I've just come back from the regional training authority. It is fitting out welding cells in its colleges and in municipal steel shops, and will tender for 500 six-axis welding robot arms a year, each with its wire feeder and torch. Cabinet, welding source, wire supply and gas nozzles are tendered separately.

What they need:

- **Work:** MIG/MAG welding inside steel frames. The wrist centre must get at least 1,350 mm from the upright axis, and the arm must swing 300° on its foot. The torch has to turn a full circle about the last axis. Everything ahead of the elbow must enter an opening 170 mm wide. On their present arms the torch cable catches on clamps; they want no more of that.
- **Load:** 6 kg on the tool face, with its centre of mass up to 70 mm beyond the face and 60 mm to one side.
- **Speed and accuracy:** 140°/s on the three main axes, 380°/s on each wrist axis, repeatability ±0.1 mm.
- **Welding:** 350 A at 60% duty, 1.2 mm wire, M6 contact tips, gas nozzles with an M14 x 1 thread.
- **Supply:** 220 V, 3.95 kW of drives in all.
- **Mass:** 170 kg at most with feeder and torch. A workshop crane sets it down.
- **Mounting:** their pedestals have four M12 threads on 164 x 188 mm. Their tool gauges fit a face with six M4 on a 63 mm circle, registers of 55 mm outside and 45 mm inside, and a 4 mm dowel on the same circle.
- **Safety:** ISO 10218-1. Fixed stops on the three main axes must halt the arm at full load and speed.

Learners will drive the torch into the work. A knock at the tip must stop the arm before the torch bends. The shops are full of spatter and grinding dust, and the authority's own technicians do the repairs with hand tools. Bids are judged on an acceptance test, so every figure above will be measured.

**Design reasoning**

The torch cable decides this arm. If it may not catch on clamps it has to run inside, and then every joint beyond the elbow needs a free way through its middle. I start there and let the drives arrange themselves around it.

**Lengths and holding torques**

I put the shoulder axis 90 mm ahead of the upright axis, the elbow 600 mm beyond it, and the wrist centre 790 mm along a forearm that lies 175 mm above the elbow axis. Stretched out, that gives 90 + 600 + √(175² + 790²) = 1,499 mm.

For the static load I estimate 16 kg for the lower arm, 24 for the elbow with feeder, 10 for the forearm and 4 for wrist and torch, with 6 kg of payload on top. At the shoulder: (16 × 0.3 + 24 × 0.68 + 10 × 1.1 + 4 × 1.41 + 6 × 1.58) × 9.81 ≈ 460 N m. The shoulder drive is rated at 500 N m. A parallel linkage or a balancer would relieve it, but would add joints and take swing room; whether the drive holds without either hangs on these estimated masses. At the elbow I get (10 × 0.5 + 4 × 0.81 + 6 × 0.98) × 9.81 ≈ 140 N m, plus an estimated 20 for the elbow housing with its drives and feeder, against 167.

Shoulder and elbow each have a servo motor straight behind a cycloidal reducer, 121:1 and 105:1. The shoulder's 6.2 N m motor gives 6.2 × 121 = 750 N m before losses, and its reducer is good for 600, so both cover that rating. At 160°/s that motor turns at 3,230 rpm of its 3,500.

The first axis must let the leads rise through its centre, so its motor stands to one side. A 30-tooth pinion drives a 70-tooth gear on a hollow 36.57:1 reducer. A motor on the axis would be simpler, but the leads would then hang outside in the spatter. Braking the shoulder tilts this reducer by an estimated 1,340 N m; I buy it for 1,650. With the arm reaching over a corner of the foot, the same moment pulls the opposite pedestal bolt with 1,340 × 0.71 × (1/0.328 + 1/0.376) = 5.4 kN.

**A wrist with a hole in it**

The fourth axis uses a hollow strain wave unit, driven by a belt from a motor beside it, with a 35 mm way for the 20 mm torch cable. For the last two axes I could leave the motors at the elbow and run nested shafts forward, but these would fill that way. Motors in the wrist would block it too. So both lie across the forearm, 60 mm apart, and drive by belts under the side covers. Each is 98 mm long and reaches into a window in the opposite cheek.

The fifth axis has an 80:1 unit in the right cheek. The sixth has a 50:1 unit in the left one and a 24:40 bevel pair round the cable. The payload's centre lies up to √(170² + 60²) = 180 mm from the fifth axis: 6 × 9.81 × 0.18 = 10.6 N m, about 12 with the wrist itself and 14 with the reaction of the bevel pair (3.5 × 24/40 = 2.1), against 15. The fourth axis sees much the same and has 31. The sixth needs 6 × 9.81 × 0.06 = 3.5 of its 11.

The bevel pair costs accuracy. Its 0.03 mm of backlash on a 30 mm pitch radius becomes 0.08 mm at the torch tip, which stands 79 mm off the axis. So the pair is bought lapped, and shimmed at fitting.

**Castings**

At 500 a year, sand castings with milled seats suit the links: they give closed hollow sections without the tooling of a die casting, and welded steel links would load the shoulder more. Base, gear case and turret are ductile iron, since their weight hangs on no arm. All castings from the shoulder outward are A356. These shapes need draft, cores that can be supported and cleaned, and 2.5 mm of stock on machined faces.

The lower arm has 8 mm walls round the harness. Counting only its two side walls at the 86 mm waist, the shoulder's 1,250 N m peak gives 1,250,000 × 43 / 1,030,000 = 52 MPa; A356-T6 yields at some 165. But a hit on the shoulder stop can bring 30 kN × 0.123 m = 3.7 kN m, so up to 154 MPa, and the full section must be worked out for that. Fifteen M8 screws at 20 kN hold the drive's peak by friction: 20 kN × 0.75 m of summed radii × 0.1 = 1,500 N m. A diamond pin helps in an emergency stop.

Shafts, tubes and the tool flange are turned, and brackets and flat covers laser-cut. The flange carries the given registers, threads and dowel hole.

**Stops that give way**

The shoulder and elbow stops are lugs on the lower arm with a polyurethane buffer on each flank. I estimate 240 J and 30 kN at the shoulder, which bends its 36 x 32 mm lug with 74 MPa, under half the yield. A 40 mm buffer like that would cost the first axis some 19° of swing at each end, so there a lug meets a 20 mm steel pin in the base. An overrun, some 530 J, bends the pin; it is drawn out by the thread in its top and renewed. I accept a sacrificial part there, and buffers that are replaced after a full hit.

**Leads, current and torch**

Fourteen leads run unbroken from two connectors at the back of the base. They fill 26% of the 44 mm liner in the first axis and twist 170° over about 0.8 m. Ten go on through the lower arm, looping past shoulder and elbow. Unbroken leads save a junction box in the dust, but a damaged one has to be drawn through the arm again. Welding current, gas and wire join at the turret, so they never pass the first axis.

The torch neck is an 11 x 2.5 mm copper tube in a 14 x 1.2 mm steel jacket. Copper carries the current: 350 A / 67 mm² = 5.2 A/mm². Steel carries the knocks. The shock sensor is bought to trip at 130 N at most; over a 241 mm lever that puts 220 MPa on the jacket alone, below the 355 MPa of S355. A laminate core 1.5 mm thick parts the live plug from the aluminium torch body. I estimate the plug at 120 °C, which is warm for phenolic laminate. If the core chars, the torch body turns live, so core and nut are of a glass-fibre grade for 180 °C.

**Building and mending it**

Assembly goes upward from the base: first-axis reducer, gear case and turret, then the first axis's motor, the shoulder drive and the lower arm. The elbow is built on a bench and screwed on, followed by neck, forearm and wrist. Leads are drawn in before the covers close; the feeder, with a rubber tube pushed onto its outlet, and the torch follow, then the harness clamps and the foam sleeves round the lower arm. One fluted nut frees the torch neck, and a key pin points it the same way again; its cable nipple is then unscrewed. Two M12 eyes and one M8 swivel eye take the slings. The M8 one is pulled across its shank, which a fixed eye of that size isn't made for; this one turns into the pull and is bought for 300 kg in any direction, about twice the whole arm.

**Against the hand-over note**

- Reach: met, 1,499 mm.
- Swing: met, ±170°. Torch turn: met for the axis, 440°. The torch cable twists by up to 155 + 220 = 375° over about a metre, which its maker must confirm.
- Opening: missed. From 318 mm ahead of the elbow axis onward the arm is 150.4 mm wide at most, over the ribs of the side covers. Behind that the fourth axis's motor stands out beside the neck, so the arm can't enter further. That motor must point backward past the feeder; its room there has to be worked out.
- Cable clear of clamps: partly met. The torch cable runs inside neck and forearm, but lies open between the cheeks of the fork. When the torch points down it would arch some 8 mm above plain cheeks, so each carries a cast crest that ends 7 mm above the arch; wrist and shock sensor, 78 mm wide at most, still swing up through the 84 mm between them. From the feeder to 3 mm short of the elbow housing's grommet a rubber tube covers the cable; no clamp gets into that gap. The harness and welding cable still loop outside at shoulder and elbow, and wire conduit and gas hose hang between turret and feeder. Does the buyer allow these outside?
- Payload: static torques not shown yet. Shoulder (460 of 500 N m), elbow (160 of 167) and fifth axis (14 of 15) have under a tenth to spare; the masses must be taken from the model, and any drive that falls short enlarged. Acceleration with full load to be tested.
- Speed: main axes met, the slowest 160°/s. Wrist axes met singly, at 430°/s or more. Missed when the last two run together in the unfavourable direction: at 380°/s each, the sixth motor would need 6,760 rpm and has 6,000. The sixth reducer's input would turn at 6,760 × 30/24 = 8,450 rpm, and its maker's limit is usually some 7,300 in grease. So the controller must slow both axes to 325°/s when they run that way, which leaves 8,450 × 325/380 = 7,230 rpm. It comes with the cabinet, which is tendered separately, so that limit has to go to the cabinet's supplier. Does the acceptance test run each axis alone, as data sheets do?
- Repeatability: to be tested; bevel backlash takes much of it, so the play of all six axes must first be summed.
- 350 A at 60%: open. The 50 mm² welding cable takes some 370 A at that duty in free air, but lies enclosed in the lower arm; its heating must be worked out, or 70 mm² fitted. The heat at plug and core is to be tested.
- Tips, wire and nozzle thread: met.
- Supply: met, 2 × 1,300 + 750 + 400 + 2 × 100 = 3,950 W on 220 V.
- Mass: met by estimate, 151 of 170 kg.
- Pedestal and tool face: met, four 14 mm holes on 164 x 188 mm and the flange as given.
- Spatter and dust: unproven. A rubber wall shuts the forearm's motor room, but the covers have no gaskets in the model yet, and foam and fabric round the leads need a spatter-proof grade.
- Stops and ISO 10218-1: to be tested; the buffers' capacity is an estimate, to be checked on their maker's force curve before release.
- Knock at the tip: met by calculation for the neck, to be tested with the sensor. Missed for a bare contact tip: its M6 thread would see 130 × 62 / 10.6 = 760 MPa, so the gas nozzle has to take the blow. Will the buyer order one that covers the tip?
- Repair with hand tools: met for torch, buffers, covers and the first axis's stop pin. That pin has only 48 mm of room under it, so to drive it out the arm would have to come off its pedestal. An M8 thread in its top lets it be drawn upward instead: with the first axis at 135° there are 143 mm free above the pin, and it needs 75 to leave its slot. Shimming the bevel pair needs a trained fitter, so forearm and wrist are supplied ready shimmed as one spare. Five leads run through the fourth axis's belt; how to change it without drawing them out has to be worked out.

**Open points**

Still missing from the model that follows:
- before release: the fourth axis's motor pointing backward, gaskets under the covers, spatter-proof foam and fabric, and a way to change the fourth axis's belt
- sums before release: drive torques from the model's masses, the lower arm's full section in a hit on the shoulder stop, the play of all six axes, and the heating of the welding cable

design.py (build123d, millimetres) builds the pieces and their assembly, and ends with product, the parts list, where each made piece names the folder of its shop programs. Its other words: bodies: what moves as one, the first standing still; joins: how the copies of a body hold; joints: a tree, each at 0 in the pose drawn; couples: gears, screws, belts and cables; cables: drawn only; order: each copy with the way it comes from, and how far; show: about six seconds of the product at work; stands: false if it is held, hung or bolted down; mounted: what a wall, door or bench holds; yearly: how many are made in a year; spec: the ratings, loads, sizes and flows of such a product; drives: what moves each axis; tools: tool points with their payload; tolerances: datums, sizes and fits that matter, by piece. Part 1 of 5:

FILE: design.py
"""Six-axis hollow-wrist welding robot, 6 kg payload, with wire feeder and torch."""

import math
from collections import namedtuple
from functools import cache

from build123d import *


# ---------------------------------------------------------------- Ways of describing features

UP, DOWN, LEFT, RIGHT, FRONT, BACK = (0, 0, 1), (0, 0, -1), (0, 1, 0), (0, -1, 0), (1, 0, 0), (-1, 0, 0)
ON_FLOOR = (Align.CENTER, Align.CENTER, Align.MIN)
HANGING = (Align.CENTER, Align.CENTER, Align.MAX)

# A circle that an outline wraps; a negative radius is a hollow.
Hub = namedtuple("Hub", "u v r")
# A round machined face or bore with its floor on a plane. rough: the diameter that is open before; keep: a spigot left in it; fit: H7 (N7 for a pressed ring) with a lead-in.
Seat = namedtuple("Seat", "name on d height rough keep fit", defaults=(0, 0, False))
# A flat machined face or window with its floor on a plane.
Flat = namedtuple("Flat", "name on long wide height corner", defaults=(8,))
# Holes that start on a plane. kind: "clear", "blind", "reamed", "tapped" (blind) or "tapped through"; sink: diameter and depth of a counterbore; way: depth of a grease way behind the thread.
Holes = namedtuple("Holes", "name on spots d depth kind sink way", defaults=("clear", None, 0))

PITCH = {2.5: 0.45, 3: 0.5, 4: 0.7, 5: 0.8, 6: 1, 8: 1.25, 10: 1.5, 12: 1.75}
CLEARANCE = {2.5: 2.9, 3: 3.4, 4: 4.5, 5: 5.5, 6: 6.6, 8: 9, 12: 14}
CAP_HEAD = {2.5: (4.5, 2), 3: (5.5, 2.5), 4: (7, 3), 5: (8.5, 4), 6: (10, 5), 8: (13, 6), 12: (18, 10)}  # ISO 4762: head, key
WASHER = {4: (4.3, 8, 0.5), 5: (5.3, 9, 1), 6: (6.4, 11, 1.6), 8: (8.4, 15, 1.6)}  # ISO 7092: bore, outside, thickness
LEAD_IN = 0.6
PRESS = 0.016  # interference of a bearing ring or pin
STOCK = 2.5  # left on castings where they are machined
DRAFT = 1.5


def face(way, x=0, y=0, z=0):
    """The plane through a point that looks along way."""
    return Plane(origin=(x, y, z), x_dir=LEFT if way[0] else FRONT, z_dir=way)


def side(y):
    """The plane at y, with u forward and v up."""
    return face(RIGHT, y=y)


def polar(r, angle, u=0, v=0):
    return u + r * math.cos(math.radians(angle)), v + r * math.sin(math.radians(angle))


def ring(r, count, start=0):
    return tuple(polar(r, start + 360 * k / count) for k in range(count))


def grid(long, wide):
    return [(i * long / 2, j * wide / 2) for i, j in ((1, 1), (-1, 1), (-1, -1), (1, -1))]


def block(u0, u1, v0, v1, r):
    return [(u1, v1, r), (u0, v1, r), (u0, v0, r), (u1, v0, r)]


def mirrored(half):
    """An outline that is symmetric about u, from its upper half."""
    return half + [(u, -v, r) for u, v, r in reversed(half) if v]


def lean(height, angle=DRAFT):
    return abs(height) * math.tan(math.radians(angle))


def outline(shape, inset=0, least=1):
    """A closed wire, anticlockwise through corners (u, v, radius) and round hubs, moved inward by inset."""
    if len(shape) == 1:
        return Wire.make_circle(shape[0].r - inset, face(UP, shape[0].u, shape[0].v))
    nodes = [(Vector(n[0], n[1]), n.r if isinstance(n, Hub) else 0) for n in shape]
    sides = []
    for (a, ra), (b, rb) in zip(nodes, nodes[1:] + nodes[:1]):
        normal = math.atan2((b - a).Y, (b - a).X) - math.acos((ra - rb) / (b - a).length)
        sides.append((normal, a.X * math.cos(normal) + a.Y * math.sin(normal) + ra - inset))
    bends = []
    for node, (a, da), (b, db) in zip(shape, sides[-1:] + sides[:-1], sides):
        turn = (b - a) % math.tau
        if isinstance(node, Hub):
            u, v, r, turn = node.u, node.v, node.r - inset, turn - math.tau * (node.r < 0)
        else:
            turn -= math.tau * (turn > math.pi)
            r = math.copysign(node[2] and max(node[2] - math.copysign(1, turn) * inset, least if turn > 0 else 1), turn)
            u = ((da - r) * math.sin(b) - (db - r) * math.sin(a)) / math.sin(turn)
            v = ((db - r) * math.cos(a) - (da - r) * math.cos(b)) / math.sin(turn)
        bends.append([Vector(u + r * math.cos(t), v + r * math.sin(t)) for t in (a, a + turn / 2, a + turn)])
    edges = []
    for bend, following in zip(bends, bends[1:] + bends[:1]):
        if (bend[0] - bend[2]).length > 1e-6:
            edges.append(Edge.make_three_point_arc(*bend))
        edges.append(Edge.make_line(bend[2], following[0]))
    return Wire(edges)


def tapered(on, sections, edges=(0, 0)):
    """A loft through (height over the plane, shape, inset), with its first and last rim rounded."""
    solid = Solid.make_loft([on.offset(h) * outline(shape, inset, max(edges) + 1) for h, shape, inset in sections], ruled=True)
    for (h, _, _), radius in zip((sections[0], sections[-1]), edges):
        if radius:
            end = [f for f in solid.faces() if abs(on.to_local_coords(f.center()).Z - h) < 1e-4 and abs(f.normal_at().dot(on.z_dir)) > 0.9999]
            solid = solid.fillet(radius, end[0].edges())
    return solid


def drafted(shape, on, low, high, angle=DRAFT, edges=(0, 0), inset=0):
    """A shape pulled from the parting plane to low and high, narrowing both ways by the draft."""
    return tapered(on, [(h, shape, inset + lean(h, angle)) for h in sorted({low, 0, high})], edges)


def cone(on, r, height, angle=DRAFT):
    """A drafted boss or pocket that stands on the plane."""
    return Solid.make_cone(r, r - lean(height, angle), height, on)


def prism(shape, on, height, inset=0):
    return Solid.extrude(on * Face(outline(shape, inset)), on.z_dir * height)


def turned(profile, on=Plane.XY):
    """A solid of revolution about the plane's normal, from corners (r, z) or (r, z, radius)."""
    section = Face(outline([(*p, 0)[:3] for p in profile]) if any(len(p) > 2 for p in profile) else Wire.make_polygon(profile))
    return Solid.revolve(Plane.XZ * section, 360, Axis.Z).moved(on.location)


def pilot_drill(holes):
    """Diameter and depth of the drill that goes before a reamer or a tap."""
    if holes.kind == "reamed":
        return holes.d - 0.2, holes.depth + 1
    return holes.d - PITCH[holes.d], max(holes.depth + 3 * PITCH[holes.d], holes.way)


def machine(features):
    """Cuts seats, flats and holes out of the part that is being built."""
    for f in features:
        if isinstance(f, Seat):
            r, k, c = f.d / 2, f.keep / 2, LEAD_IN
            mouth = [(r, f.height - c), (r + c, f.height), (r + c, f.height + STOCK)] if f.fit else [(r, f.height)]
            add(turned([(k, 0), (r, 0), *mouth, (k, mouth[-1][1])], f.on), mode=Mode.SUBTRACT)
        elif isinstance(f, Flat):
            add(prism(block(-f.long / 2, f.long / 2, -f.wide / 2, f.wide / 2, f.corner), f.on, f.height), mode=Mode.SUBTRACT)
        else:
            steps = [*([f.sink] if f.sink else []), (f.d, f.depth), *([pilot_drill(f)] if f.kind in ("tapped", "reamed") else [])]
            wall = [p for (d, depth), top in zip(steps, [0] + [s[1] for s in steps]) for p in ((d / 2, -top), (d / 2, -depth))]
            with Locations(f.on), Locations(*f.spots):
                add(turned([(0, 0), *wall, (0, wall[-1][1])]), mode=Mode.SUBTRACT)


def zero_hole(on):
    """One of the two holes that take the pins of a gauge when their axis stands at zero"""
    return Holes("zero gauge", on.offset(1), [(0, 0)], 3, 6, "reamed")


def threads(*patterns):
    """The tapped holes of a piece, as the product lists them."""
    return [{"male": False, "d": h.d, "pitch": PITCH[h.d], "from": h.on.from_local_coords((u, v, -h.sink[1] if h.sink else 0)), "to": h.on.from_local_coords((u, v, -h.depth))}
            for h in patterns if isinstance(h, Holes) and h.kind.startswith("tapped") for u, v in h.spots]


# ---------------------------------------------------------------- Axes and pose

J2_OUT, J2_HIGH = 90, 350
ARM_LENGTH = 600
ELBOW_RISE = 175
FOREARM_LENGTH = 790
FLANGE_OUT = 100
J2_POSE, J5_POSE = -68, 83  # from the upright arm and the level torch; the forearm is level
J3_POSE = -J2_POSE
RANGE = {"J1": (-170, 170), "J2": (-90, 140), "J3": (-150, 85), "J4": (-155, 155), "J5": (-105, 130), "J6": (-220, 220)}

ANCHOR_DEPTH = 18  # the anchor bolts go so far into what the foot stands on
FOOT = Pos(0, 0, ANCHOR_DEPTH)
ARM = FOOT * Pos(J2_OUT, 0, J2_HIGH) * Rot(0, J2_POSE, 0)
ELBOW = Pos((ARM * Pos(0, 0, ARM_LENGTH)).position)
FOREARM = ELBOW * Pos(0, 0, ELBOW_RISE)
WRIST = FOREARM * Pos(FOREARM_LENGTH, 0, 0) * Rot(0, J5_POSE - 90, 0)

# ---------------------------------------------------------------- Sizes of the bought drives

# Cycloidal reducers, from the seat of the case flange toward the output.
Cycloid = namedtuple("Cycloid", "spigot depth flange thick barrel rise carrier face case_spots output_spots ratio")
J1_GEAR = Cycloid(160, 28, 196, 9, 160, 28, 138, 33, ring(91, 16, 11.25), ring(56, 12, 15), 36.57)
J2_GEAR = Cycloid(160, 27, 210, 8, 168, 38, 140, 49, ring(98, 12, 15),
                  [polar(r, cluster + a) for cluster in (30, 150, 270) for r, a in ((56, -16), (56, 0), (56, 16), (41, -11), (41, 11))], 121)
J3_GEAR = Cycloid(122, 26, 145, 10, 122, 25, 100, 34, ring(66.5, 12, 15), [polar(36, cluster + a) for cluster in (90, 210, 330) for a in (-25, 0, 25)], 105)
J1_INPUT, J1_BORE, J1_INPUT_FACE, J1_INPUT_SPOTS = 74, 55, 52, ring(32.25, 6)

# Strain wave units, from the seat of the flange toward the output; tail: the end of the input.
Wave = namedtuple("Wave", "flange thick body output face input tail case_spots output_spots ratio")
J4_GEAR = Wave(138, 10, 114, 96, 24, 56, 38, ring(63, 12, 15), ring(36, 12, 15), 50)
WRIST_GEAR = Wave(72, 5, 58, 44, 8, 8, 22, ring(32.5, 8, 22.5), ring(14, 8), 50)
J5_RATIO = 80  # the same frame as that of J6
J4_BORE, J4_INPUT_SPOTS = 41, ring(24.25, 6)
BEVEL_SPOTS = ring(8, 4, 22.5)

# Servo motors, from the flange face; the shaft points along +z.
Servo = namedtuple("Servo", "frame length cap cap_length pilot pilot_high shaft shaft_length key flange spots screw")
MOTOR_130 = Servo(130, 130, 84, 40, 110, 6, 22, 55, 6, 12, ring(72.5, 4, 45), 8)
MOTOR_80 = Servo(80, 112, 62, 26, 70, 3, 19, 35, 6, 8, ring(45, 4, 45), 6)
MOTOR_60 = Servo(60, 108, 50, 22, 50, 3, 14, 30, 5, 7, ring(35, 4, 45), 5)
MOTOR_40 = Servo(40, 80, 36, 18, 30, 2.5, 8, 22, 3, 8, ring(23, 2, 45), 4)

# Toothed belts: pitch, teeth of the belt, of the motor's pulley and of the reducer's.
Belt = namedtuple("Belt", "pitch teeth motor driven")
J4_BELT, J5_BELT, J6_BELT = Belt(5, 80, 28, 42), Belt(3, 237, 24, 24), Belt(3, 200, 30, 24)
BELT_WIDTH, PULLEY_WIDTH = 9, 13


def pitch_radius(belt, teeth):
    return belt.pitch * teeth / math.tau


def centre_distance(belt):
    straight = belt.pitch * (belt.teeth - (belt.motor + belt.driven) / 2)
    return (straight + math.sqrt(straight**2 - 8 * pitch_radius(belt, belt.driven - belt.motor) ** 2)) / 4


GREASE_PLUG, GREASE_WAY = 8, 6

# Outside diameters of the leads. The ten of the upper axes form the harness, nine round that of J3; the last four lie beside it as far as the turret
LEADS = {"J3 power": 7, "J5 encoder": 5, "J6 encoder": 5, "J6 power": 6, "J5 power": 6, "J4 power": 6, "J4 encoder": 5, "J3 encoder": 5, "feeder": 6, "sensor": 3,
         "J1 power": 8, "J2 encoder": 6, "J2 power": 8, "J1 encoder": 6}
HARNESS_D, WELDING_CABLE_D, SQUEEZE = 21.4, 13, 0.4

# ---------------------------------------------------------------- End stops of J2 and J3

# A lug on the arm carries a solid polyurethane buffer on each flank, which is squeezed against a cast abutment just past the range
Stop = namedtuple("Stop", "r y lug d high")
J2_STOP, J3_STOP = Stop(123, -78.5, 36, 30, 40), Stop(92, -81, 26, 25, 30)
BUFFER_STUD, ABUTMENT_Y, OVERRUN, J3_LUG_TURN = 10, -91, 1, 22


def abutment(centre, stop, angle, way, thick, root, wall):
    """What a buffer meets as its lug passes angle, anticlockwise if way is 1. thick: at its outer and inner edge; its web runs in to root and out to the wall."""
    near, low, high = stop.lug / 2 + stop.high, stop.r - stop.d / 2 - 3, stop.r + stop.d / 2 + 3
    head = [(low, near, 3), (high, near, 3), (high, near + thick[0], 5), (low, near + thick[1], 5)]
    web = [(root, near + 1, 3), (high - 3, near + 1, 3), (high - 3, near + thick[0], 5), (root - 18, near + thick[0] + (thick[1] - thick[0]) * (high - root + 18) / (high - low) + 1, 5)]
    return [drafted([(*polar(math.hypot(a, t), angle + way * (OVERRUN + math.degrees(math.atan2(t, a))), *centre), c) for a, t, c in shape][::way], side(0), 0, -y)
            for shape, y in ((head, ABUTMENT_Y), (web, wall))]


# ---------------------------------------------------------------- Base

BASE_WALL, BASE_DRAFT = 10, 3
FOOT_THICK, BODY_TOP, J1_SEAT, BOX_TOP = 18, 104, 108, 130
BOX_FRONT, BOX_BACK = -102, -208
BASE_PLAN = mirrored([(103, 27, 14), (55, 101, 14), (-48, 101, 12), (-94, 50, 8), (-150, 74, 8), (BOX_BACK - 8, 74, 4)])  # at BODY_TOP
FOOT_PLAN = mirrored([(112, 88, 8), (93, 111, 8), (-100, 111, 12), (-152, 72, 6)])
ANCHOR_SPOTS = grid(164, 188)
DATUM_PADS, DATUM_PAD_LONG, DATUM_PAD_OUT = (-76, 76), 30, 115  # on the right edge of the foot
GREASE_FLOOR, CABLE_ROOM = 76, 66
# The J1 stop is a tough pin that stands between two cellular pads in a slot. An overrun at full speed and load, 530 J, bends it by 28 degrees at 26 kN;
# it is then drawn out by the thread in its top and renewed. The lobe of the gear case passes 3 over it
J1_STOP_OUT, STOP_PIN, STOP_SEAT_DEEP, STOP_PAD, STOP_BOSS_LOW = 120, (20, 87), 40, (26, 35), 48
STOP_PAD_SPOTS = [(0, way * (STOP_PIN[0] + STOP_PAD[0]) / 2) for way in (-1, 1)]
PANEL_FACE = face(BACK, BOX_BACK, 0, 66)
PANEL_WINDOW, PANEL_SPOTS = (116, 92), grid(128, 102)  # the cored window clears the tips of the connector screws
DOOR_FACE = face(UP, -169, 0, BOX_TOP)
DOOR_WINDOW, DOOR_SPOTS = (50, 90), grid(50, 106)
TUBE_D, TUBE_BORE, LINER_BORE = 52, 48, 44
LINER_OUT = 4  # the liner stands out of the tube at both ends
TUBE_SEAL, TUBE_SEAL_HIGH = 68, 8


def base_wall(angle, out, along, z):
    """The plane of the sloping wall that looks toward angle and stands so far out at its top."""
    return Plane(Rot(0, 0, angle + 90) * Pos(along, -out - lean(BODY_TOP - z, BASE_DRAFT), z) * Rot(90 - BASE_DRAFT, 0, 0))


NAMEPLATE_FACE, RIVET_SPOTS, RIVET = base_wall(-90, BASE_PLAN[1][1], 4, 69), grid(41, 57), (2, 5)
J1_MARK_FACE, J1_MARK_SPOTS = base_wall(0, BASE_PLAN[0][0], 0, 95), [(-9, 0), (9, 0)]

J1_CASE_HOLES = Holes("reducer case", face(UP, z=J1_SEAT), J1_GEAR.case_spots, 6, 13, "tapped")
PANEL_HOLES = Holes("rear panel", PANEL_FACE, PANEL_SPOTS, 5, 7.5, "tapped")
DOOR_HOLES = Holes("battery door", DOOR_FACE, DOOR_SPOTS, 4, 6.5, "tapped")
STOP_FLOOR = face(UP, -J1_STOP_OUT, 0, BOX_TOP - STOP_PAD[1])
STOP_SLOT = Flat("stop slot", STOP_FLOOR, STOP_PAD[0], STOP_PIN[0] + 2 * STOP_PAD[0], STOP_PAD[1], 10)
STOP_PIN_HOLE = Holes("stop pin", STOP_FLOOR, [(0, 0)], 10, STOP_FLOOR.origin.Z - STOP_BOSS_LOW, sink=(STOP_PIN[0], STOP_SEAT_DEEP))
J1_MARK_HOLES = Holes("zero plate", J1_MARK_FACE, J1_MARK_SPOTS, 3, 6.5, "tapped")
SUMP_HOLE = Holes("J1 grease inlet", face(FRONT, 105, 0, GREASE_FLOOR + 3), [(0, 0)], GREASE_PLUG, 12, "tapped", way=32)  # under the reducer; the old grease leaves above it
ANCHOR_HOLES = Holes("anchor bolts", face(UP, z=FOOT_THICK), ANCHOR_SPOTS, CLEARANCE[12], FOOT_THICK, sink=(20, 1))
EARTH_HOLE = Holes("earth screw", face(UP, z=FOOT_THICK), [(100, -64)], 6, 11, "tapped", (12, 1))
BASE_FEATURES = [
    Flat("foot", face(DOWN, -52), 350, 240, STOCK),
    Holes("dowels", face(DOWN), [(-116, 86), (-116, -86)], 8, FOOT_THICK + 1, "reamed"),
    Flat("box top", face(UP, -158, 0, BOX_TOP), 124, 164, 6),
    Seat("reducer face", face(UP, z=J1_SEAT), 202, STOCK, 150),
    Seat("reducer bore", face(UP, z=GREASE_FLOOR + 2), J1_GEAR.spigot, J1_SEAT - GREASE_FLOOR - 2, 146, fit=True),
    Seat("seal bore", face(UP, z=GREASE_FLOOR - TUBE_SEAL_HIGH), TUBE_SEAL, TUBE_SEAL_HIGH, 50, fit=True),
    Seat("cable way", face(UP, z=CABLE_ROOM - 5), TUBE_D + 6, 7, 50),
    STOP_SLOT, STOP_PIN_HOLE,
    Flat("battery window", DOOR_FACE.offset(-12), *DOOR_WINDOW, 12),
    J1_CASE_HOLES, DOOR_HOLES, ANCHOR_HOLES, EARTH_HOLE,
    Flat("panel face", PANEL_FACE, 184, 150, 8),
    PANEL_HOLES,
]
BASE_DRILLED = [SUMP_HOLE, J1_MARK_HOLES, Holes("nameplate", NAMEPLATE_FACE, RIVET_SPOTS, *RIVET, "blind"), zero_hole(face(LEFT, 0, BASE_PLAN[1][1] + 0.5, 92))]


def base_walls(top, inset=0, edge=0):
    return tapered(Plane.XY, [(z, BASE_PLAN, inset + lean(BODY_TOP, BASE_DRAFT) * (z / BODY_TOP - 1)) for z in (-STOCK, top)], (0, edge))


def base_step(x, z):
    """All that lies ahead of x and above z."""
    return drafted(block(x, 200, -200, 200, 5), face(UP, z=BOX_TOP + 10), z - BOX_TOP - 10, 0, edges=(3, 0))


def behind(x):
    """All that lies behind a wall that rises from x, with draft."""
    return prism([(x - 60, -10, 0), (x - lean(10, 1.1), -10, 0), (x + lean(150, 1.1), 150, 0), (x - 60, 150, 0)], side(100), 200)


@cache
def base_outside():
    with BuildPart() as part:
        add(base_walls(BOX_TOP + STOCK, edge=2))
        add([base_step(BOX_FRONT - 1, BODY_TOP), behind(BOX_BACK - 4.5)], mode=Mode.SUBTRACT)
        add(drafted(FOOT_PLAN, face(UP, z=-STOCK), 0, FOOT_THICK + STOCK, 2, (0, 3)))
        add([drafted(block(x - DATUM_PAD_LONG / 2, x + DATUM_PAD_LONG / 2, -DATUM_PAD_OUT, -105, 3), face(UP, z=-STOCK), 0, FOOT_THICK - 1, 2, (0, 1.5)) for x in DATUM_PADS])
        add(cone(face(UP, z=BODY_TOP - 2), J1_GEAR.flange / 2 + 0.5, J1_SEAT + STOCK - BODY_TOP + 2))
        add(cone(face(DOWN, z=J1_SEAT + STOCK), J1_GEAR.spigot / 2 - STOCK, J1_SEAT + STOCK - GREASE_FLOOR), mode=Mode.SUBTRACT)
    return part.part


@cache
def base_room():
    """The cable room under the reducer, open to the floor and to the rear panel"""
    with BuildPart() as part:
        add(base_walls(BOX_TOP - BASE_WALL, BASE_WALL, 4))
        add(base_step(-J1_STOP_OUT - STOP_PAD[0] / 2 - 9, CABLE_ROOM), mode=Mode.SUBTRACT)
        add(cone(face(DOWN, -J1_STOP_OUT, 0, CABLE_ROOM + 4), 19, CABLE_ROOM + 4 - STOP_BOSS_LOW, 5), mode=Mode.SUBTRACT)
        add(behind(BOX_BACK + 12), mode=Mode.SUBTRACT)
        add(cone(face(UP, z=CABLE_ROOM - 2), TUBE_D / 2, GREASE_FLOOR - CABLE_ROOM + 2))
        wide, high = PANEL_WINDOW
        add(prism(block(-wide / 2, wide / 2, -high / 2, high / 2, 4), PANEL_FACE.offset(-20), 40))
    return part.part


def casting(outside, room, features):
    with BuildPart() as part:
        add(outside)
        if room:
            add(room, mode=Mode.SUBTRACT)
        machine(features)
    return part.part


def make_base():
    return casting(base_outside(), base_room(), BASE_FEATURES + BASE_DRILLED)


# ---------------------------------------------------------------- Gear case of J1

J1_MODULE, PINION_TEETH, CENTRE_TEETH = 2, 30, 70
PINION_ANGLE = 116
PINION_AT = polar(J1_MODULE * (PINION_TEETH + CENTRE_TEETH) / 2, PINION_ANGLE)
WAIST_R, SKIRT_LOW, LOBE_LOW, CASE_PARTING, CASE_FLOOR, TURRET_LOW = 98, 127, 145, 150, 155, 173
SKIRT_STEP, SKIRT_STEP_HIGH = 1.5, 6
J1_OUTPUT = J1_SEAT + J1_GEAR.face
TURRET_CIRCLE = 86
TURRET_SPOTS = [polar(TURRET_CIRCLE, a) for a in (30, 50, 70, 164, 186, 212, 264, 286)]
DOWEL_ANGLES = (8, 199)
DOWEL_SPOTS = [polar(TURRET_CIRCLE, a) for a in DOWEL_ANGLES]

J1_OUTPUT_HOLES = Holes("carrier screws", face(UP, z=CASE_FLOOR + 1), J1_GEAR.output_spots, CLEARANCE[8], 15, sink=(15, 9))
TURRET_HOLES = Holes("turret", face(UP, z=TURRET_LOW), TURRET_SPOTS, 8, 16, "tapped")
J1_DRAIN_HOLE = Holes("grease drain", face(DOWN, *PINION_AT, LOBE_LOW), [(-6, -22)], GREASE_PLUG, 11, "tapped through")
GEAR_CASE_FEATURES = [
    Flat("turret face", face(UP, 0, 19, TURRET_LOW), 212, 250, STOCK),
    J1_OUTPUT_HOLES, TURRET_HOLES,
    Holes("dowels", face(UP, z=TURRET_LOW), DOWEL_SPOTS, 8, 10, "reamed"),
    Seat("carrier pilot", face(DOWN, z=J1_OUTPUT), J1_GEAR.carrier, 3, 70, fit=True),
    Seat("input way", face(DOWN, z=CASE_FLOOR + 1), J1_INPUT + 6, CASE_FLOOR + 1 - J1_OUTPUT, 68),
    J1_DRAIN_HOLE,
]
GEAR_CASE_DRILLED = [zero_hole(face(LEFT, 0, WAIST_R, SKIRT_LOW + 11))]


@cache
def gear_case_outside():
    parting, top = face(UP, z=CASE_PARTING), TURRET_LOW + STOCK
    lobe = [Hub(*polar(50, PINION_ANGLE), 46), Hub(*PINION_AT, 46)]
    cavity = [Hub(*polar(50, PINION_ANGLE), 37), Hub(*PINION_AT, 37)]
    with BuildPart() as part:
        add(turned([(85.5, SKIRT_LOW), (WAIST_R - SKIRT_STEP - 0.6, SKIRT_LOW, 2), (WAIST_R - SKIRT_STEP - 0.4, SKIRT_LOW + SKIRT_STEP_HIGH), (WAIST_R - 0.4, SKIRT_LOW + SKIRT_STEP_HIGH),
                    (WAIST_R, CASE_PARTING), (WAIST_R - 0.7, top), (76, top), (75.3, CASE_FLOOR, 3), (36, CASE_FLOOR), (35, CASE_PARTING), (36, J1_OUTPUT - 3), (85, J1_OUTPUT - 3, 2)]))
        add(drafted(lobe, parting, LOBE_LOW - CASE_PARTING, top - CASE_PARTING, edges=(2, 0)) - Solid.make_cylinder(80, 200))
        add(drafted(cavity, face(UP, z=top), CASE_FLOOR - top, 0, 2, (3, 0)), mode=Mode.SUBTRACT)
    return part.part


def make_gear_case():
    return casting(gear_case_outside(), None, GEAR_CASE_FEATURES + GEAR_CASE_DRILLED)


# ---------------------------------------------------------------- Turret

TURRET_TOP, TURRET_SEAT = 199, 194
DISC_R, DISC_FACE, J2_SEAT, J2_MOTOR_FACE = 113, -60, -53, 6
LUG_FACE = face(FRONT, 106, 0, 188)
LUG_SPOTS = [(y, 0) for y in (-24, -12, 12, 24)]
LUG_PIN, LUG_PIN_SPOTS = (10, 24), [(-35, 0), (35, 0)]  # they take the blow of the J1 stop
STAND_SPIGOT, STAND_SPOTS = 74, ring(42, 6)
TUBE_SEAT, TUBE_FLANGE, TUBE_SPOTS = 181, 72, ring(32, 3, 60)
HARNESS_BRACKET_FACE, HARNESS_BRACKET_SPOTS = face(UP, -42, -68, TURRET_SEAT).rotated((0, 0, -35)), [(-15, 0), (15, 0)]
EYE_FACE = face(RIGHT, 8, -94, 185)
SLING_SPOTS = [(-112, -36), (-88, 182)]  # two upright M12 eyes; with the side eye, three slings stand round the centre of mass
SOCKET_BRACKET_FACE, SOCKET_BRACKET_SPOTS = face(UP, -138, 0, TURRET_SEAT), [(-14, 0), (14, 0)]
TURRET_PLAN = [Hub(0, 0, WAIST_R), Hub(*SLING_SPOTS[1], 22), Hub(-107, 0, 60)]
TURRET_WEB = [(34, 185, 3), (98, 185, 3), (207, 292, 25), (207, 384, 8), (150, 384, 5), (20, 280, 10), (36, 240, 40)]
TURRET_RIB = [(91, 186, 3), (102, 186, 3), (143, 227, 3), (132, 233, 3)]
ABUTMENT_FOOT = [(67, 189, 3), (100, 189, 3), (135, 226, 3), (124, 248, 3), (67, 248, 3)]  # ties the front abutment to disc, step and rib


def shoulder(way, y):
    return face(way, J2_OUT, y, J2_HIGH)


J2_CASE_HOLES = Holes("reducer case", shoulder(RIGHT, J2_SEAT), J2_GEAR.case_spots, 6, 14, "tapped")
J2_MOTOR_HOLES = Holes("J2 motor", shoulder(LEFT, J2_MOTOR_FACE), MOTOR_130.spots, 8, 15, "tapped")
J2_PLUG_HOLES = Holes("J2 vent and drain", shoulder(LEFT, J2_MOTOR_FACE + STOCK), [(0, -74), (0, 74)], GREASE_PLUG, 34, "tapped through", (12, 18))
J1_PLUG_HOLE = Holes("J1 vent", face(UP, z=TURRET_TOP), [(-58, 12)], GREASE_PLUG, TURRET_TOP - TURRET_LOW, "tapped through", (12, 10))
TURRET_SCREW_HOLES = Holes("gear case screws", face(UP, z=TURRET_TOP), TURRET_SPOTS, CLEARANCE[8], TURRET_TOP - TURRET_LOW, sink=(14, 15))
STAND_HOLES = Holes("motor stand", face(UP, *PINION_AT, TURRET_SEAT), STAND_SPOTS, 6, 12, "tapped")
TUBE_HOLES = Holes("cable tube", face(DOWN, z=TUBE_SEAT), TUBE_SPOTS, 4, 8, "tapped")
HARNESS_BRACKET_HOLES = Holes("harness bracket", HARNESS_BRACKET_FACE, HARNESS_BRACKET_SPOTS, 5, TURRET_SEAT - TURRET_LOW, "tapped through")
LUG_HOLES = Holes("stop lug", LUG_FACE, LUG_SPOTS, 6, 12, "tapped")
EYE_HOLE = Holes("eye bolt", EYE_FACE, [(0, 0)], 8, 15, "tapped")
SLING_HOLES = Holes("lifting eyes", face(UP, z=TURRET_TOP), SLING_SPOTS, 12, TURRET_TOP - TURRET_LOW, "tapped through", (34, TURRET_TOP - TURRET_SEAT))
SOCKET_BRACKET_HOLES = Holes("socket bracket", SOCKET_BRACKET_FACE, SOCKET_BRACKET_SPOTS, 6, 12, "tapped")
TURRET_FEATURES = [
    Flat("foot", face(DOWN, -27, 53, TURRET_LOW), 296, 320, 6),
    Seat("tube recess", TUBE_HOLES.on, TUBE_FLANGE + 1, TUBE_SEAT - TURRET_LOW),
    Seat("cable tube bore", face(DOWN, z=TURRET_TOP + 1), TUBE_D + 0.05, TURRET_TOP + 1 - TUBE_SEAT, fit=True),
    TUBE_HOLES,
    Holes("dowels", face(DOWN, z=TURRET_LOW), [(u, -v) for u, v in DOWEL_SPOTS], 8, 11, "reamed"),
    Seat("stand face", STAND_HOLES.on, 118, 6),
    Seat("stand bore", STAND_HOLES.on.offset(TURRET_LOW - 1 - TURRET_SEAT), STAND_SPIGOT, TURRET_SEAT - TURRET_LOW + 1, fit=True),
    Flat("socket bracket seat", SOCKET_BRACKET_FACE.shift_origin((-144, 4, TURRET_SEAT)), 72, 40, 6),
    TURRET_SCREW_HOLES, STAND_HOLES, HARNESS_BRACKET_HOLES, J1_PLUG_HOLE, SLING_HOLES, SOCKET_BRACKET_HOLES,
    Seat("flange recess", J2_CASE_HOLES.on, J2_GEAR.flange + 1, J2_SEAT - DISC_FACE, 150),
    Seat("reducer bore", J2_CASE_HOLES.on.offset(-J2_GEAR.depth - 1), J2_GEAR.spigot, J2_GEAR.depth + 1, 146, fit=True),
    Seat("eye bolt face", EYE_FACE, 25, 4),
    Flat("bracket seat", face(RIGHT, -42, -34, TURRET_SEAT + 10), 78, 20, 70),
    J2_CASE_HOLES, EYE_HOLE,
    Holes("lifting lug", side(DISC_FACE), [(80, 470)], 8, 14, "tapped"),
    Flat("motor face", J2_MOTOR_HOLES.on, 134, 134, 14),
    Seat("motor pilot", J2_MOTOR_HOLES.on.offset(-7), MOTOR_130.pilot, 7, 52, fit=True),
    J2_MOTOR_HOLES, J2_PLUG_HOLES,
    Flat("stop lug face", face(FRONT, LUG_FACE.origin.X, 0, 182), 190, 36, 24),
    LUG_HOLES, Holes("stop lug pins", LUG_FACE, LUG_PIN_SPOTS, LUG_PIN[0], LUG_PIN[1] / 2, "reamed"),
]
TURRET_DRILLED = [zero_hole(face(BACK, J2_OUT - DISC_R - 1, -30, J2_HIGH))]


@cache
def turret_outside():
    parting, back = side(0), J2_MOTOR_FACE + STOCK
    foot_section = block(-180, 130, TURRET_LOW - 5, TURRET_TOP, 0)
    with BuildPart() as part:
        add(tapered(Plane.XY, [(TURRET_LOW - 8, TURRET_PLAN, 0), (TURRET_TOP - 12, TURRET_PLAN, 0), (TURRET_TOP + 1, TURRET_PLAN, 4)]))
        add(drafted(foot_section, parting, -210, 110, 1.1), mode=Mode.INTERSECT)
        add(turned([(28, -back), (DISC_R + 1.3, -back, 2), (DISC_R + 1.6, 0), (DISC_R, -DISC_FACE, 2), (J2_GEAR.spigot / 2 - STOCK, -DISC_FACE),
                    (J2_GEAR.spigot / 2 - STOCK - 1, 24, 3), (28, 24), (27, 0)], shoulder(RIGHT, 0)))
        disc = Solid.make_cylinder(100, 200, shoulder(RIGHT, 100))
        add(drafted(TURRET_WEB, parting, -18, 44, edges=(4, 4)) - disc)
        add(drafted(TURRET_RIB, parting, 0, 61, 1.1, (0, 2), -1.5))
        add(drafted(block(36, 96, 190, 213, 5), parting, 0, 64, edges=(0, 3)))  # step under the disc
        add(drafted(block(80, LUG_FACE.origin.X + 3.2, 175, 198, 3), parting, -48, 48))
        add(drafted(block(62, 98, 455, 481, 4), parting, 0, -DISC_FACE - 0.5, 1.1, (0, 1.5)) - disc)  # lifting lug, run back to the parting
        for end, way, root in zip(RANGE["J2"], (1, -1), (70, 108)):
            add(abutment((J2_OUT, J2_HIGH), J2_STOP, 90 - end, way, (20, 34), root, DISC_FACE + 4))
        add(drafted(ABUTMENT_FOOT, parting, 0, -DISC_FACE - 2))
    return part.part


def make_turret():
    return casting(turret_outside(), None, TURRET_FEATURES + TURRET_DRILLED)


# ---------------------------------------------------------------- Stand of the J1 motor

STAND_HIGH, STAND_FLOOR, STAND_FLANGE, STAND_SQUARE, STAND_SPIGOT_HIGH = 81, 16, 18, 136, 6
PINION_BEARING, STAND_SHOULDER, STAND_CORE = (40, 68, 15), 62, 28.5  # 6008
SET_SCREW_UP = 49  # the pinion's set screw, and the window by which it is reached
STAND = FOOT * Pos(*PINION_AT, TURRET_SEAT)
GUIDE_FACE = face(BACK, -STAND_SQUARE / 2 + 1, 0, STAND_HIGH - STAND_FLANGE / 2)
GUIDE_SPOTS = [(-36, 0), (36, 0)]

J1_MOTOR_HOLES = Holes("J1 motor", face(UP, z=STAND_HIGH), MOTOR_130.spots, 8, STAND_FLANGE + 1, "tapped through")
STAND_SCREW_HOLES = Holes("turret screws", face(UP, z=STAND_FLOOR), STAND_SPOTS, CLEARANCE[6], STAND_FLOOR)
GUIDE_HOLES = Holes("wire guide bracket", GUIDE_FACE, GUIDE_SPOTS, 6, 11, "tapped")
STAND_WINDOW = Holes("set screw window", face(BACK, -58, 0, SET_SCREW_UP), [(0, 0)], 10, 9, "tapped through")
STAND_FEATURES = [
    Flat("motor face", J1_MOTOR_HOLES.on, 152, 152, STOCK),
    Seat("motor pilot", J1_MOTOR_HOLES.on.offset(-7), MOTOR_130.pilot, 7, 98, fit=True),
    Seat("floor", STAND_SCREW_HOLES.on, 96, 4, 54),
    Seat("pinion way", face(UP, z=-STAND_SPIGOT_HIGH - 3), STAND_SHOULDER, STAND_FLOOR + STAND_SPIGOT_HIGH + 3, 54),
    Seat("bearing bore", face(UP), PINION_BEARING[1] - PRESS, STAND_FLOOR, STAND_SHOULDER, fit=True),
    J1_MOTOR_HOLES, STAND_SCREW_HOLES,
    Seat("spigot end", face(DOWN, z=-STAND_SPIGOT_HIGH), 116, STOCK, 58),
    Seat("foot and spigot", face(DOWN), 116, STAND_SPIGOT_HIGH, keep=STAND_SPIGOT - 0.04),
    Flat("bracket face", GUIDE_FACE, 152, 36, 3),
    GUIDE_HOLES, STAND_WINDOW,
]


@cache
def stand_outside():
    top, low, half = STAND_HIGH + STOCK, -STAND_SPIGOT_HIGH - STOCK, STAND_SQUARE / 2
    with BuildPart() as part:
        add(turned([(0, low), (54.5, low), (59, top - 5), (0, top - 5)]))
        add(drafted(block(-half - 1, half, -half, half, 14), face(UP, z=top), -STAND_FLANGE - STOCK, 0, 2, (3, 0)))
    return part.part


def stand_room():
    low = -STAND_SPIGOT_HIGH - STOCK
    return turned([(0, low), (STAND_CORE, low), (STAND_CORE, STAND_FLOOR + 2), (48.6, STAND_FLOOR + 2, 3), (50, STAND_HIGH + STOCK), (0, STAND_HIGH + STOCK)])


def make_motor_stand():
    return casting(stand_outside(), stand_room(), STAND_FEATURES)


# ---------------------------------------------------------------- Lower arm: x across it, z from J2 to J3

ARM_INNER, ARM_PARTING, ARM_OUTER, ARM_WALL = -94, -104, -157, 8
J2_OUTPUT, J2_POCKET = J2_SEAT - J2_GEAR.face, -122
J3_SEAT = -66
J3_OUTPUT, J3_POCKET = J3_SEAT - J3_GEAR.face, -116
ARM_LUGS = {J2_STOP: Pos(0, 0, J2_STOP.r), J3_STOP: Pos(0, 0, ARM_LENGTH) * Rot(0, J3_LUG_TURN, 0) * Pos(0, 0, -J3_STOP.r)}
HUMP_OUT, HUMP_ENDS, MOUTH_HALVES = -177, (114, 518), (42, 31)  # between the pockets the outer wall is arched over the harness
CLAMP_SEATS, CLAMP_SCREWS = [face(RIGHT, 0, J2_POCKET, 97), face(RIGHT, 0, J3_POCKET, 546)], [(-25, 0), (25, 0)]  # a clamp holds the harness at each mouth
ARM_SHAPE = [Hub(0, 0, 86), Hub(943, 355, -900), Hub(0, ARM_LENGTH, 65), Hub(-943, 355, -900)]
ARM_NOTCHES = [(78, 34), (59, 570)]
LOW_POCKET = [Hub(0, 0, 69.5), (46, 112, 16), (-46, 112, 16)]
TOP_POCKET = [Hub(0, ARM_LENGTH, 50), (-33, 520, 14), (33, 520, 14)]

J2_OUTPUT_HOLES = Holes("J2 carrier screws", side(J2_POCKET), J2_GEAR.output_spots, CLEARANCE[8], J2_OUTPUT - J2_POCKET)
J3_OUTPUT_HOLES = Holes("J3 carrier screws", face(RIGHT, 0, J3_POCKET, ARM_LENGTH), J3_GEAR.output_spots, CLEARANCE[8], J3_OUTPUT - J3_POCKET)
# Screws and friction carry each reducer's peak torque. The pilot centres the carrier, so the dowel that clocks it and takes what an emergency stop adds
# is a diamond pin that bears across its radius only
J2_DOWEL_ANGLE, J3_DOWEL_ANGLE = 210, 150
J2_DOWEL, J2_DOWEL_SPOT, J3_DOWEL, J3_DOWEL_SPOT = (10, 24), polar(56, J2_DOWEL_ANGLE), (8, 20), polar(36, J3_DOWEL_ANGLE)
J2_DOWEL_HOLE = Holes("J2 dowel", face(LEFT, J2_DOWEL_SPOT[0], J2_OUTPUT, J2_DOWEL_SPOT[1]), [(0, 0)], J2_DOWEL[0], J2_DOWEL[1] / 2, "reamed")
J3_DOWEL_HOLE = Holes("J3 dowel", face(LEFT, J3_DOWEL_SPOT[0], J3_OUTPUT, ARM_LENGTH + J3_DOWEL_SPOT[1]), [(0, 0)], J3_DOWEL[0], J3_DOWEL[1] / 2, "reamed")
J2_FILL_HOLE = Holes("J2 grease port", J2_OUTPUT_HOLES.on, [(0, 36)], GREASE_PLUG, J2_OUTPUT_HOLES.depth, "tapped through")
J3_FILL_HOLE = Holes("J3 grease port", J3_OUTPUT_HOLES.on, [polar(30, 30)], GREASE_PLUG, J3_OUTPUT_HOLES.depth, "tapped through")
ARM_STOP_HOLES = [Holes("stop buffers", Plane(lug * face(FRONT, stop.lug / 2, stop.y).location), [(0, 0)], 8, stop.lug, "tapped through") for stop, lug in ARM_LUGS.items()]
CLAMP_HOLES = [Holes("harness clamp", seat, CLAMP_SCREWS, 5, 11.5, "tapped") for seat in CLAMP_SEATS]
ARM_FEATURES = [
    Seat("J2 pilot", face(LEFT, y=J2_OUTPUT), J2_GEAR.carrier, ARM_INNER - J2_OUTPUT, fit=True),
    Seat("J3 pilot", face(LEFT, 0, J3_OUTPUT, ARM_LENGTH), J3_GEAR.carrier, ARM_INNER - J3_OUTPUT, fit=True),
    *(Flat("lug flank", Plane(lug * face(LEFT, way * (stop.lug / 2 + 10), ARM_INNER - 1.5).location), 20, stop.d + 21, stop.d + 4) for stop, lug in ARM_LUGS.items() for way in (-1, 1)),
    Seat("J2 screw face", J2_OUTPUT_HOLES.on, 129, 4),
    Seat("J3 screw face", J3_OUTPUT_HOLES.on, 89, 4),
    *(Flat("clamp seat", seat, 68, 22, 4) for seat in CLAMP_SEATS),
    J2_OUTPUT_HOLES, J3_OUTPUT_HOLES, J2_FILL_HOLE, J3_FILL_HOLE, *CLAMP_HOLES,
]
ARM_DRILLED = [*ARM_STOP_HOLES, J2_DOWEL_HOLE, J3_DOWEL_HOLE, *(zero_hole(face(BACK, -hub.r, ARM_PARTING - 6, hub.v)) for hub in ARM_SHAPE[::2])]


@cache
def arm_outside():
    sections = [(-ARM_INNER, ARM_SHAPE, 0.5), (-ARM_PARTING, ARM_SHAPE, 0), (-ARM_OUTER, ARM_SHAPE, 5.5)]
    waist = [(ARM_INNER + 20, 150, 0), (ARM_INNER + 20, 490, 0), (ARM_INNER + 1, 490, 0), (ARM_INNER - 6, 400, 400), (ARM_INNER - 6, 240, 400), (ARM_INNER + 1, 150, 0)]
    with BuildPart() as part:
        add(tapered(side(0), sections, (2.5, 4)))
        add(tapered(side(0), [(-ARM_OUTER - 1, ARM_SHAPE, 9.5), (-HUMP_OUT, ARM_SHAPE, 24)], (0, 8)) & drafted(block(-100, 100, *HUMP_ENDS, 0), side(ARM_OUTER + 2), 0, 30, 8))
        add(prism(waist, face(FRONT, -100), 200), mode=Mode.SUBTRACT)
        add([Solid.make_cone(7, 11, 14, face(RIGHT, x, ARM_OUTER + 13, z)) for x, z in ARM_NOTCHES], mode=Mode.SUBTRACT)
        for stop, lug in ARM_LUGS.items():
            add(lug * drafted(block(-stop.lug / 2 - 2, stop.lug / 2 + 2, -stop.d / 2 - 1, stop.d / 2 + 1, 2), side(ARM_INNER - 2), ARM_INNER - 2 - stop.y - stop.d / 2, 0, 1.1))
    return part.part


def arm_mouths():
    """The arches through the ends of the hump."""
    return [prism([(wide, ARM_OUTER + 12, 0), (-wide, ARM_OUTER + 12, 0), (8 - wide, HUMP_OUT + ARM_WALL + 0.5, 10), (wide - 8, HUMP_OUT + ARM_WALL + 0.5, 10)], face(UP, z=end - 16), 32)
            for end, wide in zip(HUMP_ENDS, MOUTH_HALVES)]


@cache
def arm_room():
    """The two hub pockets and the hollow between them."""
    mouth = side(ARM_OUTER)
    depth = [(J2_POCKET - 4, 95, 0), (J2_POCKET - 4, 140, 8), (ARM_INNER - 6 - ARM_WALL, 160, 8), (ARM_INNER - 6 - ARM_WALL, 478, 8), (J3_POCKET - 4, 496, 8), (J3_POCKET - 4, 535, 0),
             (ARM_OUTER + ARM_WALL, 535, 0), (ARM_OUTER + ARM_WALL, 95, 0)]
    with BuildPart() as part:
        add(tapered(side(0), [(-ARM_PARTING, ARM_SHAPE, ARM_WALL), (-ARM_OUTER - ARM_WALL, ARM_SHAPE, ARM_WALL + 4.8)], (4, 4)))
        add(prism(depth, face(FRONT, -100), 200), mode=Mode.INTERSECT)
        add(tapered(side(0), [(-ARM_OUTER - ARM_WALL - 4, ARM_SHAPE, 13), (-HUMP_OUT - ARM_WALL, ARM_SHAPE, 27.5)], (0, 4))
            & prism(block(-100, 100, HUMP_ENDS[0] + 11, HUMP_ENDS[1] - 11, 0), side(0), 200))
        add(arm_mouths())
        add(drafted(LOW_POCKET, mouth, ARM_OUTER - J2_POCKET + 2, 0, 5, (2, 0)))
        add(drafted(TOP_POCKET, mouth, ARM_OUTER - J3_POCKET + 2, 0, 5, (2, 0)))
    return part.part


def make_lower_arm():
    return casting(arm_outside(), arm_room(), ARM_FEATURES + ARM_DRILLED)


# ---------------------------------------------------------------- Elbow housing, about J3

ELBOW_WALL, ELBOW_HUB_R, J3_MOTOR_FACE = 7, 80, 4
BARREL_BACK, BARREL_FRONT, J4_SEAT, BULKHEAD = 105, 232, 212, 196
LOBE_FRONT, LOBE_WALL = 182, 9
J4_MOTOR_OUT = centre_distance(J4_BELT)
NOSE_FRONT, PAD_TOP, BELT_COVER_LOW = 222, 93, 112
ELBOW_SHAPE = [Hub(0, 0, ELBOW_HUB_R), (132, 4, 30), (NOSE_FRONT + 3, 31, 6), (NOSE_FRONT + 3, 130, 4), (112, 130, 4), (98, 88, 20)]
GLAND_FACE = face(RIGHT, 134, -63, 78)
GLAND_BORE, GLAND_SPOTS = 32, ring(21, 4, 45)
SIDE_COVER_FACE, SIDE_COVER_SPOTS = face(RIGHT, 199, -72, 121), grid(36, 26)
NOSE_SLOPE = math.degrees(math.atan2(ELBOW_SHAPE[2][1] - ELBOW_SHAPE[1][1], ELBOW_SHAPE[2][0] - ELBOW_SHAPE[1][0]))
BOTTOM_COVER_FACE = Plane(Pos(ELBOW_SHAPE[1][0], 0, ELBOW_SHAPE[1][1]) * Rot(0, -NOSE_SLOPE, 0) * Rot(180 - DRAFT, 0, 0) * Pos(34, 34))
TOP_COVER_FACE, FINGER_WAY = face(UP, 136, 0, ELBOW_RISE + 77).rotated((0, 0, 90)), 22  # the leads are inspected under these two covers
NOSE_FACET = Plane(origin=(NOSE_FRONT, -58, 31), z_dir=(2, -2, 1))
FRONT_COVER_FACE, FRONT_COVER_SPOTS, FRONT_WAY_AT = face(FRONT, NOSE_FRONT, 0, 78), [(-10, 11), (-10, -16), (44, 13)], (12, 4)
OUTLET_FACE, OUTLET_WALL, GROMMET_HOLE = face(LEFT, 114, J3_MOTOR_FACE + STOCK, 60), 4.5, 22  # the leads of J3 and J4 leave by the left wall
BELT_COVER_SPOTS = [(-60, 44), (53, 54), (-69.5, 0), (-31, -75), (31, -75), (138, 41), (138, -41)]
J4_PLATE_SPOTS = grid(40, 78)
FEEDER_PAD, FEEDER_PAD_SPOTS = face(UP, -10, -20, PAD_TOP), grid(64, 24)
J3_ABUTMENTS = (10, 62), (22, 44)  # thickness of the upper and the lower one, at the outer and the inner edge; the upper runs down as a ramp toward the barrel


def j4_axis(way, x, y=0):
    return face(way, x, y, ELBOW_RISE)


def barrel_section(half_high):
    """The barrel's octagon; top and bottom are crowned for the draft."""
    return [(75, -38, 10), (75, 38, 10), (34, half_high - 1, 10), (0, half_high, 40), (-34, half_high - 1, 10), (-75, 38, 10),
            (-75, -38, 10), (-34, 1 - half_high, 10), (0, -half_high, 40), (34, 1 - half_high, 10)]


LOBE_SECTION = [(40, -55, 4), (J4_MOTOR_OUT + 36, -50, 16), (J4_MOTOR_OUT + 36, 50, 16), (40, 55, 4)]
J3_CASE_HOLES = Holes("J3 reducer case", side(J3_SEAT), J3_GEAR.case_spots, 6, 17, "tapped")
J3_MOTOR_HOLES = Holes("J3 motor", face(LEFT, y=J3_MOTOR_FACE), MOTOR_80.spots, 6, 14, "tapped")

J3_PLUG_HOLE = Holes("J3 grease port", face(LEFT, y=J3_MOTOR_FACE + STOCK), [(0, 51)], GREASE_PLUG, 25, "tapped through", (12, 8))
J4_CASE_HOLES = Holes("J4 reducer", j4_axis(FRONT, J4_SEAT), J4_GEAR.case_spots, 5, 11.5, "tapped")
J4_PLATE_HOLES = Holes("J4 motor plate", j4_axis(FRONT, LOBE_FRONT, J4_MOTOR_OUT), J4_PLATE_SPOTS, 5, LOBE_WALL + 1, "tapped through")
BELT_COVER_HOLES = Holes("belt cover", j4_axis(BACK, BARREL_BACK), BELT_COVER_SPOTS, 4, 9, "tapped")
GLAND_HOLES = Holes("gland", GLAND_FACE, GLAND_SPOTS, 4, 13, "tapped through")
SIDE_COVER_HOLES = Holes("side cover", SIDE_COVER_FACE, SIDE_COVER_SPOTS, 4, 7, "tapped")
BOTTOM_COVER_HOLES = Holes("bottom cover", BOTTOM_COVER_FACE, SIDE_COVER_SPOTS, 4, 12, "tapped through")
TOP_COVER_HOLES = Holes("top cover", TOP_COVER_FACE, SIDE_COVER_SPOTS, 4, 9, "tapped through")
FRONT_COVER_HOLES = Holes("front cover", FRONT_COVER_FACE, FRONT_COVER_SPOTS, 4, 7, "tapped")
FEEDER_PAD_HOLES = Holes("feeder bracket", FEEDER_PAD, FEEDER_PAD_SPOTS, 6, 14, "tapped")
ELBOW_FEATURES = [
    Seat("J3 reducer face", J3_CASE_HOLES.on, J3_GEAR.flange + 2, 4, 112),
    Seat("J3 reducer bore", J3_CASE_HOLES.on.offset(-J3_GEAR.depth - 1), J3_GEAR.spigot, J3_GEAR.depth + 1, 110, fit=True),
    Seat("gland face", GLAND_FACE, 54, 4),
    Seat("gland bore", GLAND_FACE.offset(-16), GLAND_BORE + 1, 16),
    Flat("side cover face", SIDE_COVER_FACE, 54, 44, 5, 5),
    J3_CASE_HOLES, GLAND_HOLES, SIDE_COVER_HOLES,
    Flat("J3 motor face", J3_MOTOR_HOLES.on, 84, 84, STOCK),
    Seat("J3 motor pilot", J3_MOTOR_HOLES.on.offset(-4), MOTOR_80.pilot, 4, 40, fit=True),
    J3_MOTOR_HOLES, J3_PLUG_HOLE, Holes("lead outlet", OUTLET_FACE, [(0, 0)], GROMMET_HOLE, OUTLET_WALL),
    Seat("barrel face", j4_axis(FRONT, BARREL_FRONT), 176, 5, 100),
    Seat("J4 flange recess", J4_CASE_HOLES.on, J4_GEAR.flange + 1, BARREL_FRONT - J4_SEAT, 104),
    Seat("J4 reducer bore", j4_axis(FRONT, BULKHEAD - 1), J4_GEAR.body, J4_SEAT - BULKHEAD + 1, 104, fit=True),
    Flat("front cover face", FRONT_COVER_FACE.shift_origin((NOSE_FRONT, 0, 60)), 172, 76, 5),
    Seat("draw wire way", FRONT_COVER_FACE.shift_origin(FRONT_COVER_FACE.from_local_coords(FRONT_WAY_AT)).offset(-16), 24, 16),
    Flat("J4 motor face", J4_PLATE_HOLES.on.shift_origin((LOBE_FRONT, J4_MOTOR_OUT + 5, ELBOW_RISE)), 80, 120, 4),
    Seat("pulley way", J4_PLATE_HOLES.on.offset(-LOBE_WALL - 1), 56, LOBE_WALL + 1),
    J4_CASE_HOLES, J4_PLATE_HOLES, FRONT_COVER_HOLES,
    Flat("belt cover face", face(BACK, BARREL_BACK, 36, BELT_COVER_LOW + 80), 240, 160, 6),
    BELT_COVER_HOLES,
    Flat("feeder pad", FEEDER_PAD.shift_origin((-10, -16, PAD_TOP)), 108, 62, 22),
    Flat("top cover face", TOP_COVER_FACE, 54, 44, 6, 5),
    Seat("finger way", TOP_COVER_FACE.offset(-TOP_COVER_HOLES.depth), FINGER_WAY, TOP_COVER_HOLES.depth),
    FEEDER_PAD_HOLES, TOP_COVER_HOLES,
]
ELBOW_DRILLED = [BOTTOM_COVER_HOLES, Holes("finger way", BOTTOM_COVER_FACE, [(0, 0)], FINGER_WAY, BOTTOM_COVER_HOLES.depth),
                 zero_hole(face(BACK, -ELBOW_HUB_R, -30)), zero_hole(face(UP, BULKHEAD + 8, 0, ELBOW_RISE + 78))]


def nose_facet(inset=0):
    """All that lies outside the facet under the side cover."""
    return drafted(block(150, 260, 0, 94 + inset, 3), side(-90), -85, 0).split(NOSE_FACET.offset(-inset))


@cache
def elbow_outside():
    parting, along = side(0), j4_axis(FRONT, 0)
    with BuildPart() as part:
        add(tapered(along, [(BARREL_BACK - 8, barrel_section(83), 0), (BARREL_FRONT + 8, barrel_section(76), 0)]))
        add(tapered(along, [(BARREL_BACK - 8, LOBE_SECTION, 0), (LOBE_FRONT + 8, LOBE_SECTION, 0)])
            & drafted(block(BARREL_BACK - 10, LOBE_FRONT + 5, 100, 250, 0), parting, -160, 0, 1.1))
        add(drafted(block(BARREL_BACK - 4, BARREL_FRONT + 3.5, 80, 270, 0), parting, -160, 80, 1.1), mode=Mode.INTERSECT)
        add(drafted(ELBOW_SHAPE, parting, -J3_MOTOR_FACE - STOCK, 65, edges=(2, 5)))
        add(turned([(21, -J3_MOTOR_FACE - STOCK + 1), (ELBOW_HUB_R - 3, -J3_MOTOR_FACE - STOCK + 1), (ELBOW_HUB_R - 3, 58), (ELBOW_HUB_R - 3.5, STOCK - J3_SEAT, 1.5), (21, STOCK - J3_SEAT)], parting))
        gusset = [(-5, 46, 0), (12, 50, 6), (72, 97, 8), (72, 140, 0), (-5, 140, 0)]
        add(prism(gusset, face(FRONT, 100), 140) & drafted(block(130, NOSE_FRONT + 3.5, 30, 150, 6), parting, -80, 0))
        add(drafted(block(-56, 36, 55, PAD_TOP + 3, 6), parting, -J3_MOTOR_FACE - 1, 44, edges=(2, 3)))
        add(drafted(block(173, 226, 98, 146, 5), parting, 0, 74.5))  # pad of the side cover
        add(nose_facet(), mode=Mode.SUBTRACT)
        for end, way, thick in zip(RANGE["J3"], (-1, 1), J3_ABUTMENTS):
            add(abutment((0, 0), J3_STOP, end - 90 - J3_LUG_TURN, way, thick, 54, J3_SEAT + 2.5))
        add(turned([(0, -8), (22, -8), (21, 0), (22, 17), (57, 17, 4), (J3_GEAR.spigot / 2 - STOCK, STOCK - J3_SEAT), (0, STOCK - J3_SEAT)], parting), mode=Mode.SUBTRACT)
    return part.part


@cache
def elbow_room():
    """The belt room behind the J4 reducer, and the cable room under it"""
    along = j4_axis(FRONT, 0)
    cable_room = [(92, 22, 10), (132, 14, 20), (NOSE_FRONT - 10, 38, 8), (NOSE_FRONT - 10, 92, 6), (186, 92, 6), (186, 135, 4), (120, 135, 4), (108, 76, 14), (92, 66, 8)]
    with BuildPart() as part:
        add(tapered(along, [(BARREL_BACK - 8, barrel_section(83), ELBOW_WALL + 4), (BULKHEAD, barrel_section(78), ELBOW_WALL + 1)], (0, 4)))
        add(tapered(along, [(BARREL_BACK - 8, LOBE_SECTION, 15), (LOBE_FRONT - LOBE_WALL, LOBE_SECTION, ELBOW_WALL)], (0, 3)))
        add(prism(block(80, BARREL_BACK + 7, 80, BELT_COVER_LOW + 7, 0), side(80), 160), mode=Mode.SUBTRACT)
        add(drafted(cable_room, side(2), 0, 54, edges=(3, 4)) - nose_facet(ELBOW_WALL))
        add(tapered(face(FRONT), [(x, [(-20, 62, 6), (12, 62, 6), (58, 98, 6), (40, 125, 6), (-20, 125, 6)], 0) for x in (140, 186)], (3, 3)))
        add(tapered(face(FRONT), [(x, [(-20, 62, 6), (12, 62, 6), (36, 81, 6), (30, 96, 4), (-20, 96, 6)], 0) for x in (170, NOSE_FRONT - 12)], (0, 3)))
        add(Solid.make_cylinder(J4_GEAR.body / 2 - STOCK, 60, j4_axis(FRONT, BULKHEAD - 5)))
    return part.part


def make_elbow_housing():
    return casting(elbow_outside(), elbow_room(), ELBOW_FEATURES + ELBOW_DRILLED)


# ---------------------------------------------------------------- Neck, along J4

NECK_BACK, NECK_FRONT, NECK_FLOOR = 233, 380, 248
NECK_R, NECK_BACK_R, NECK_FRONT_R, NECK_SPIGOT, NECK_SPIGOT_HIGH = 54, 72, 68, 92, 4
J4_OUTPUT = J4_SEAT + J4_GEAR.face
# The forearm's screws lean outward, so that a straight driver passes the cheeks
FOREARM_SPOTS, FOREARM_SCREW_SEAT, FOREARM_SCREW_OUT, FOREARM_TILT, FOREARM_GRIP = [(z, 0) for z in (-24, -2, 20)], 403, 55, 8, 22.5
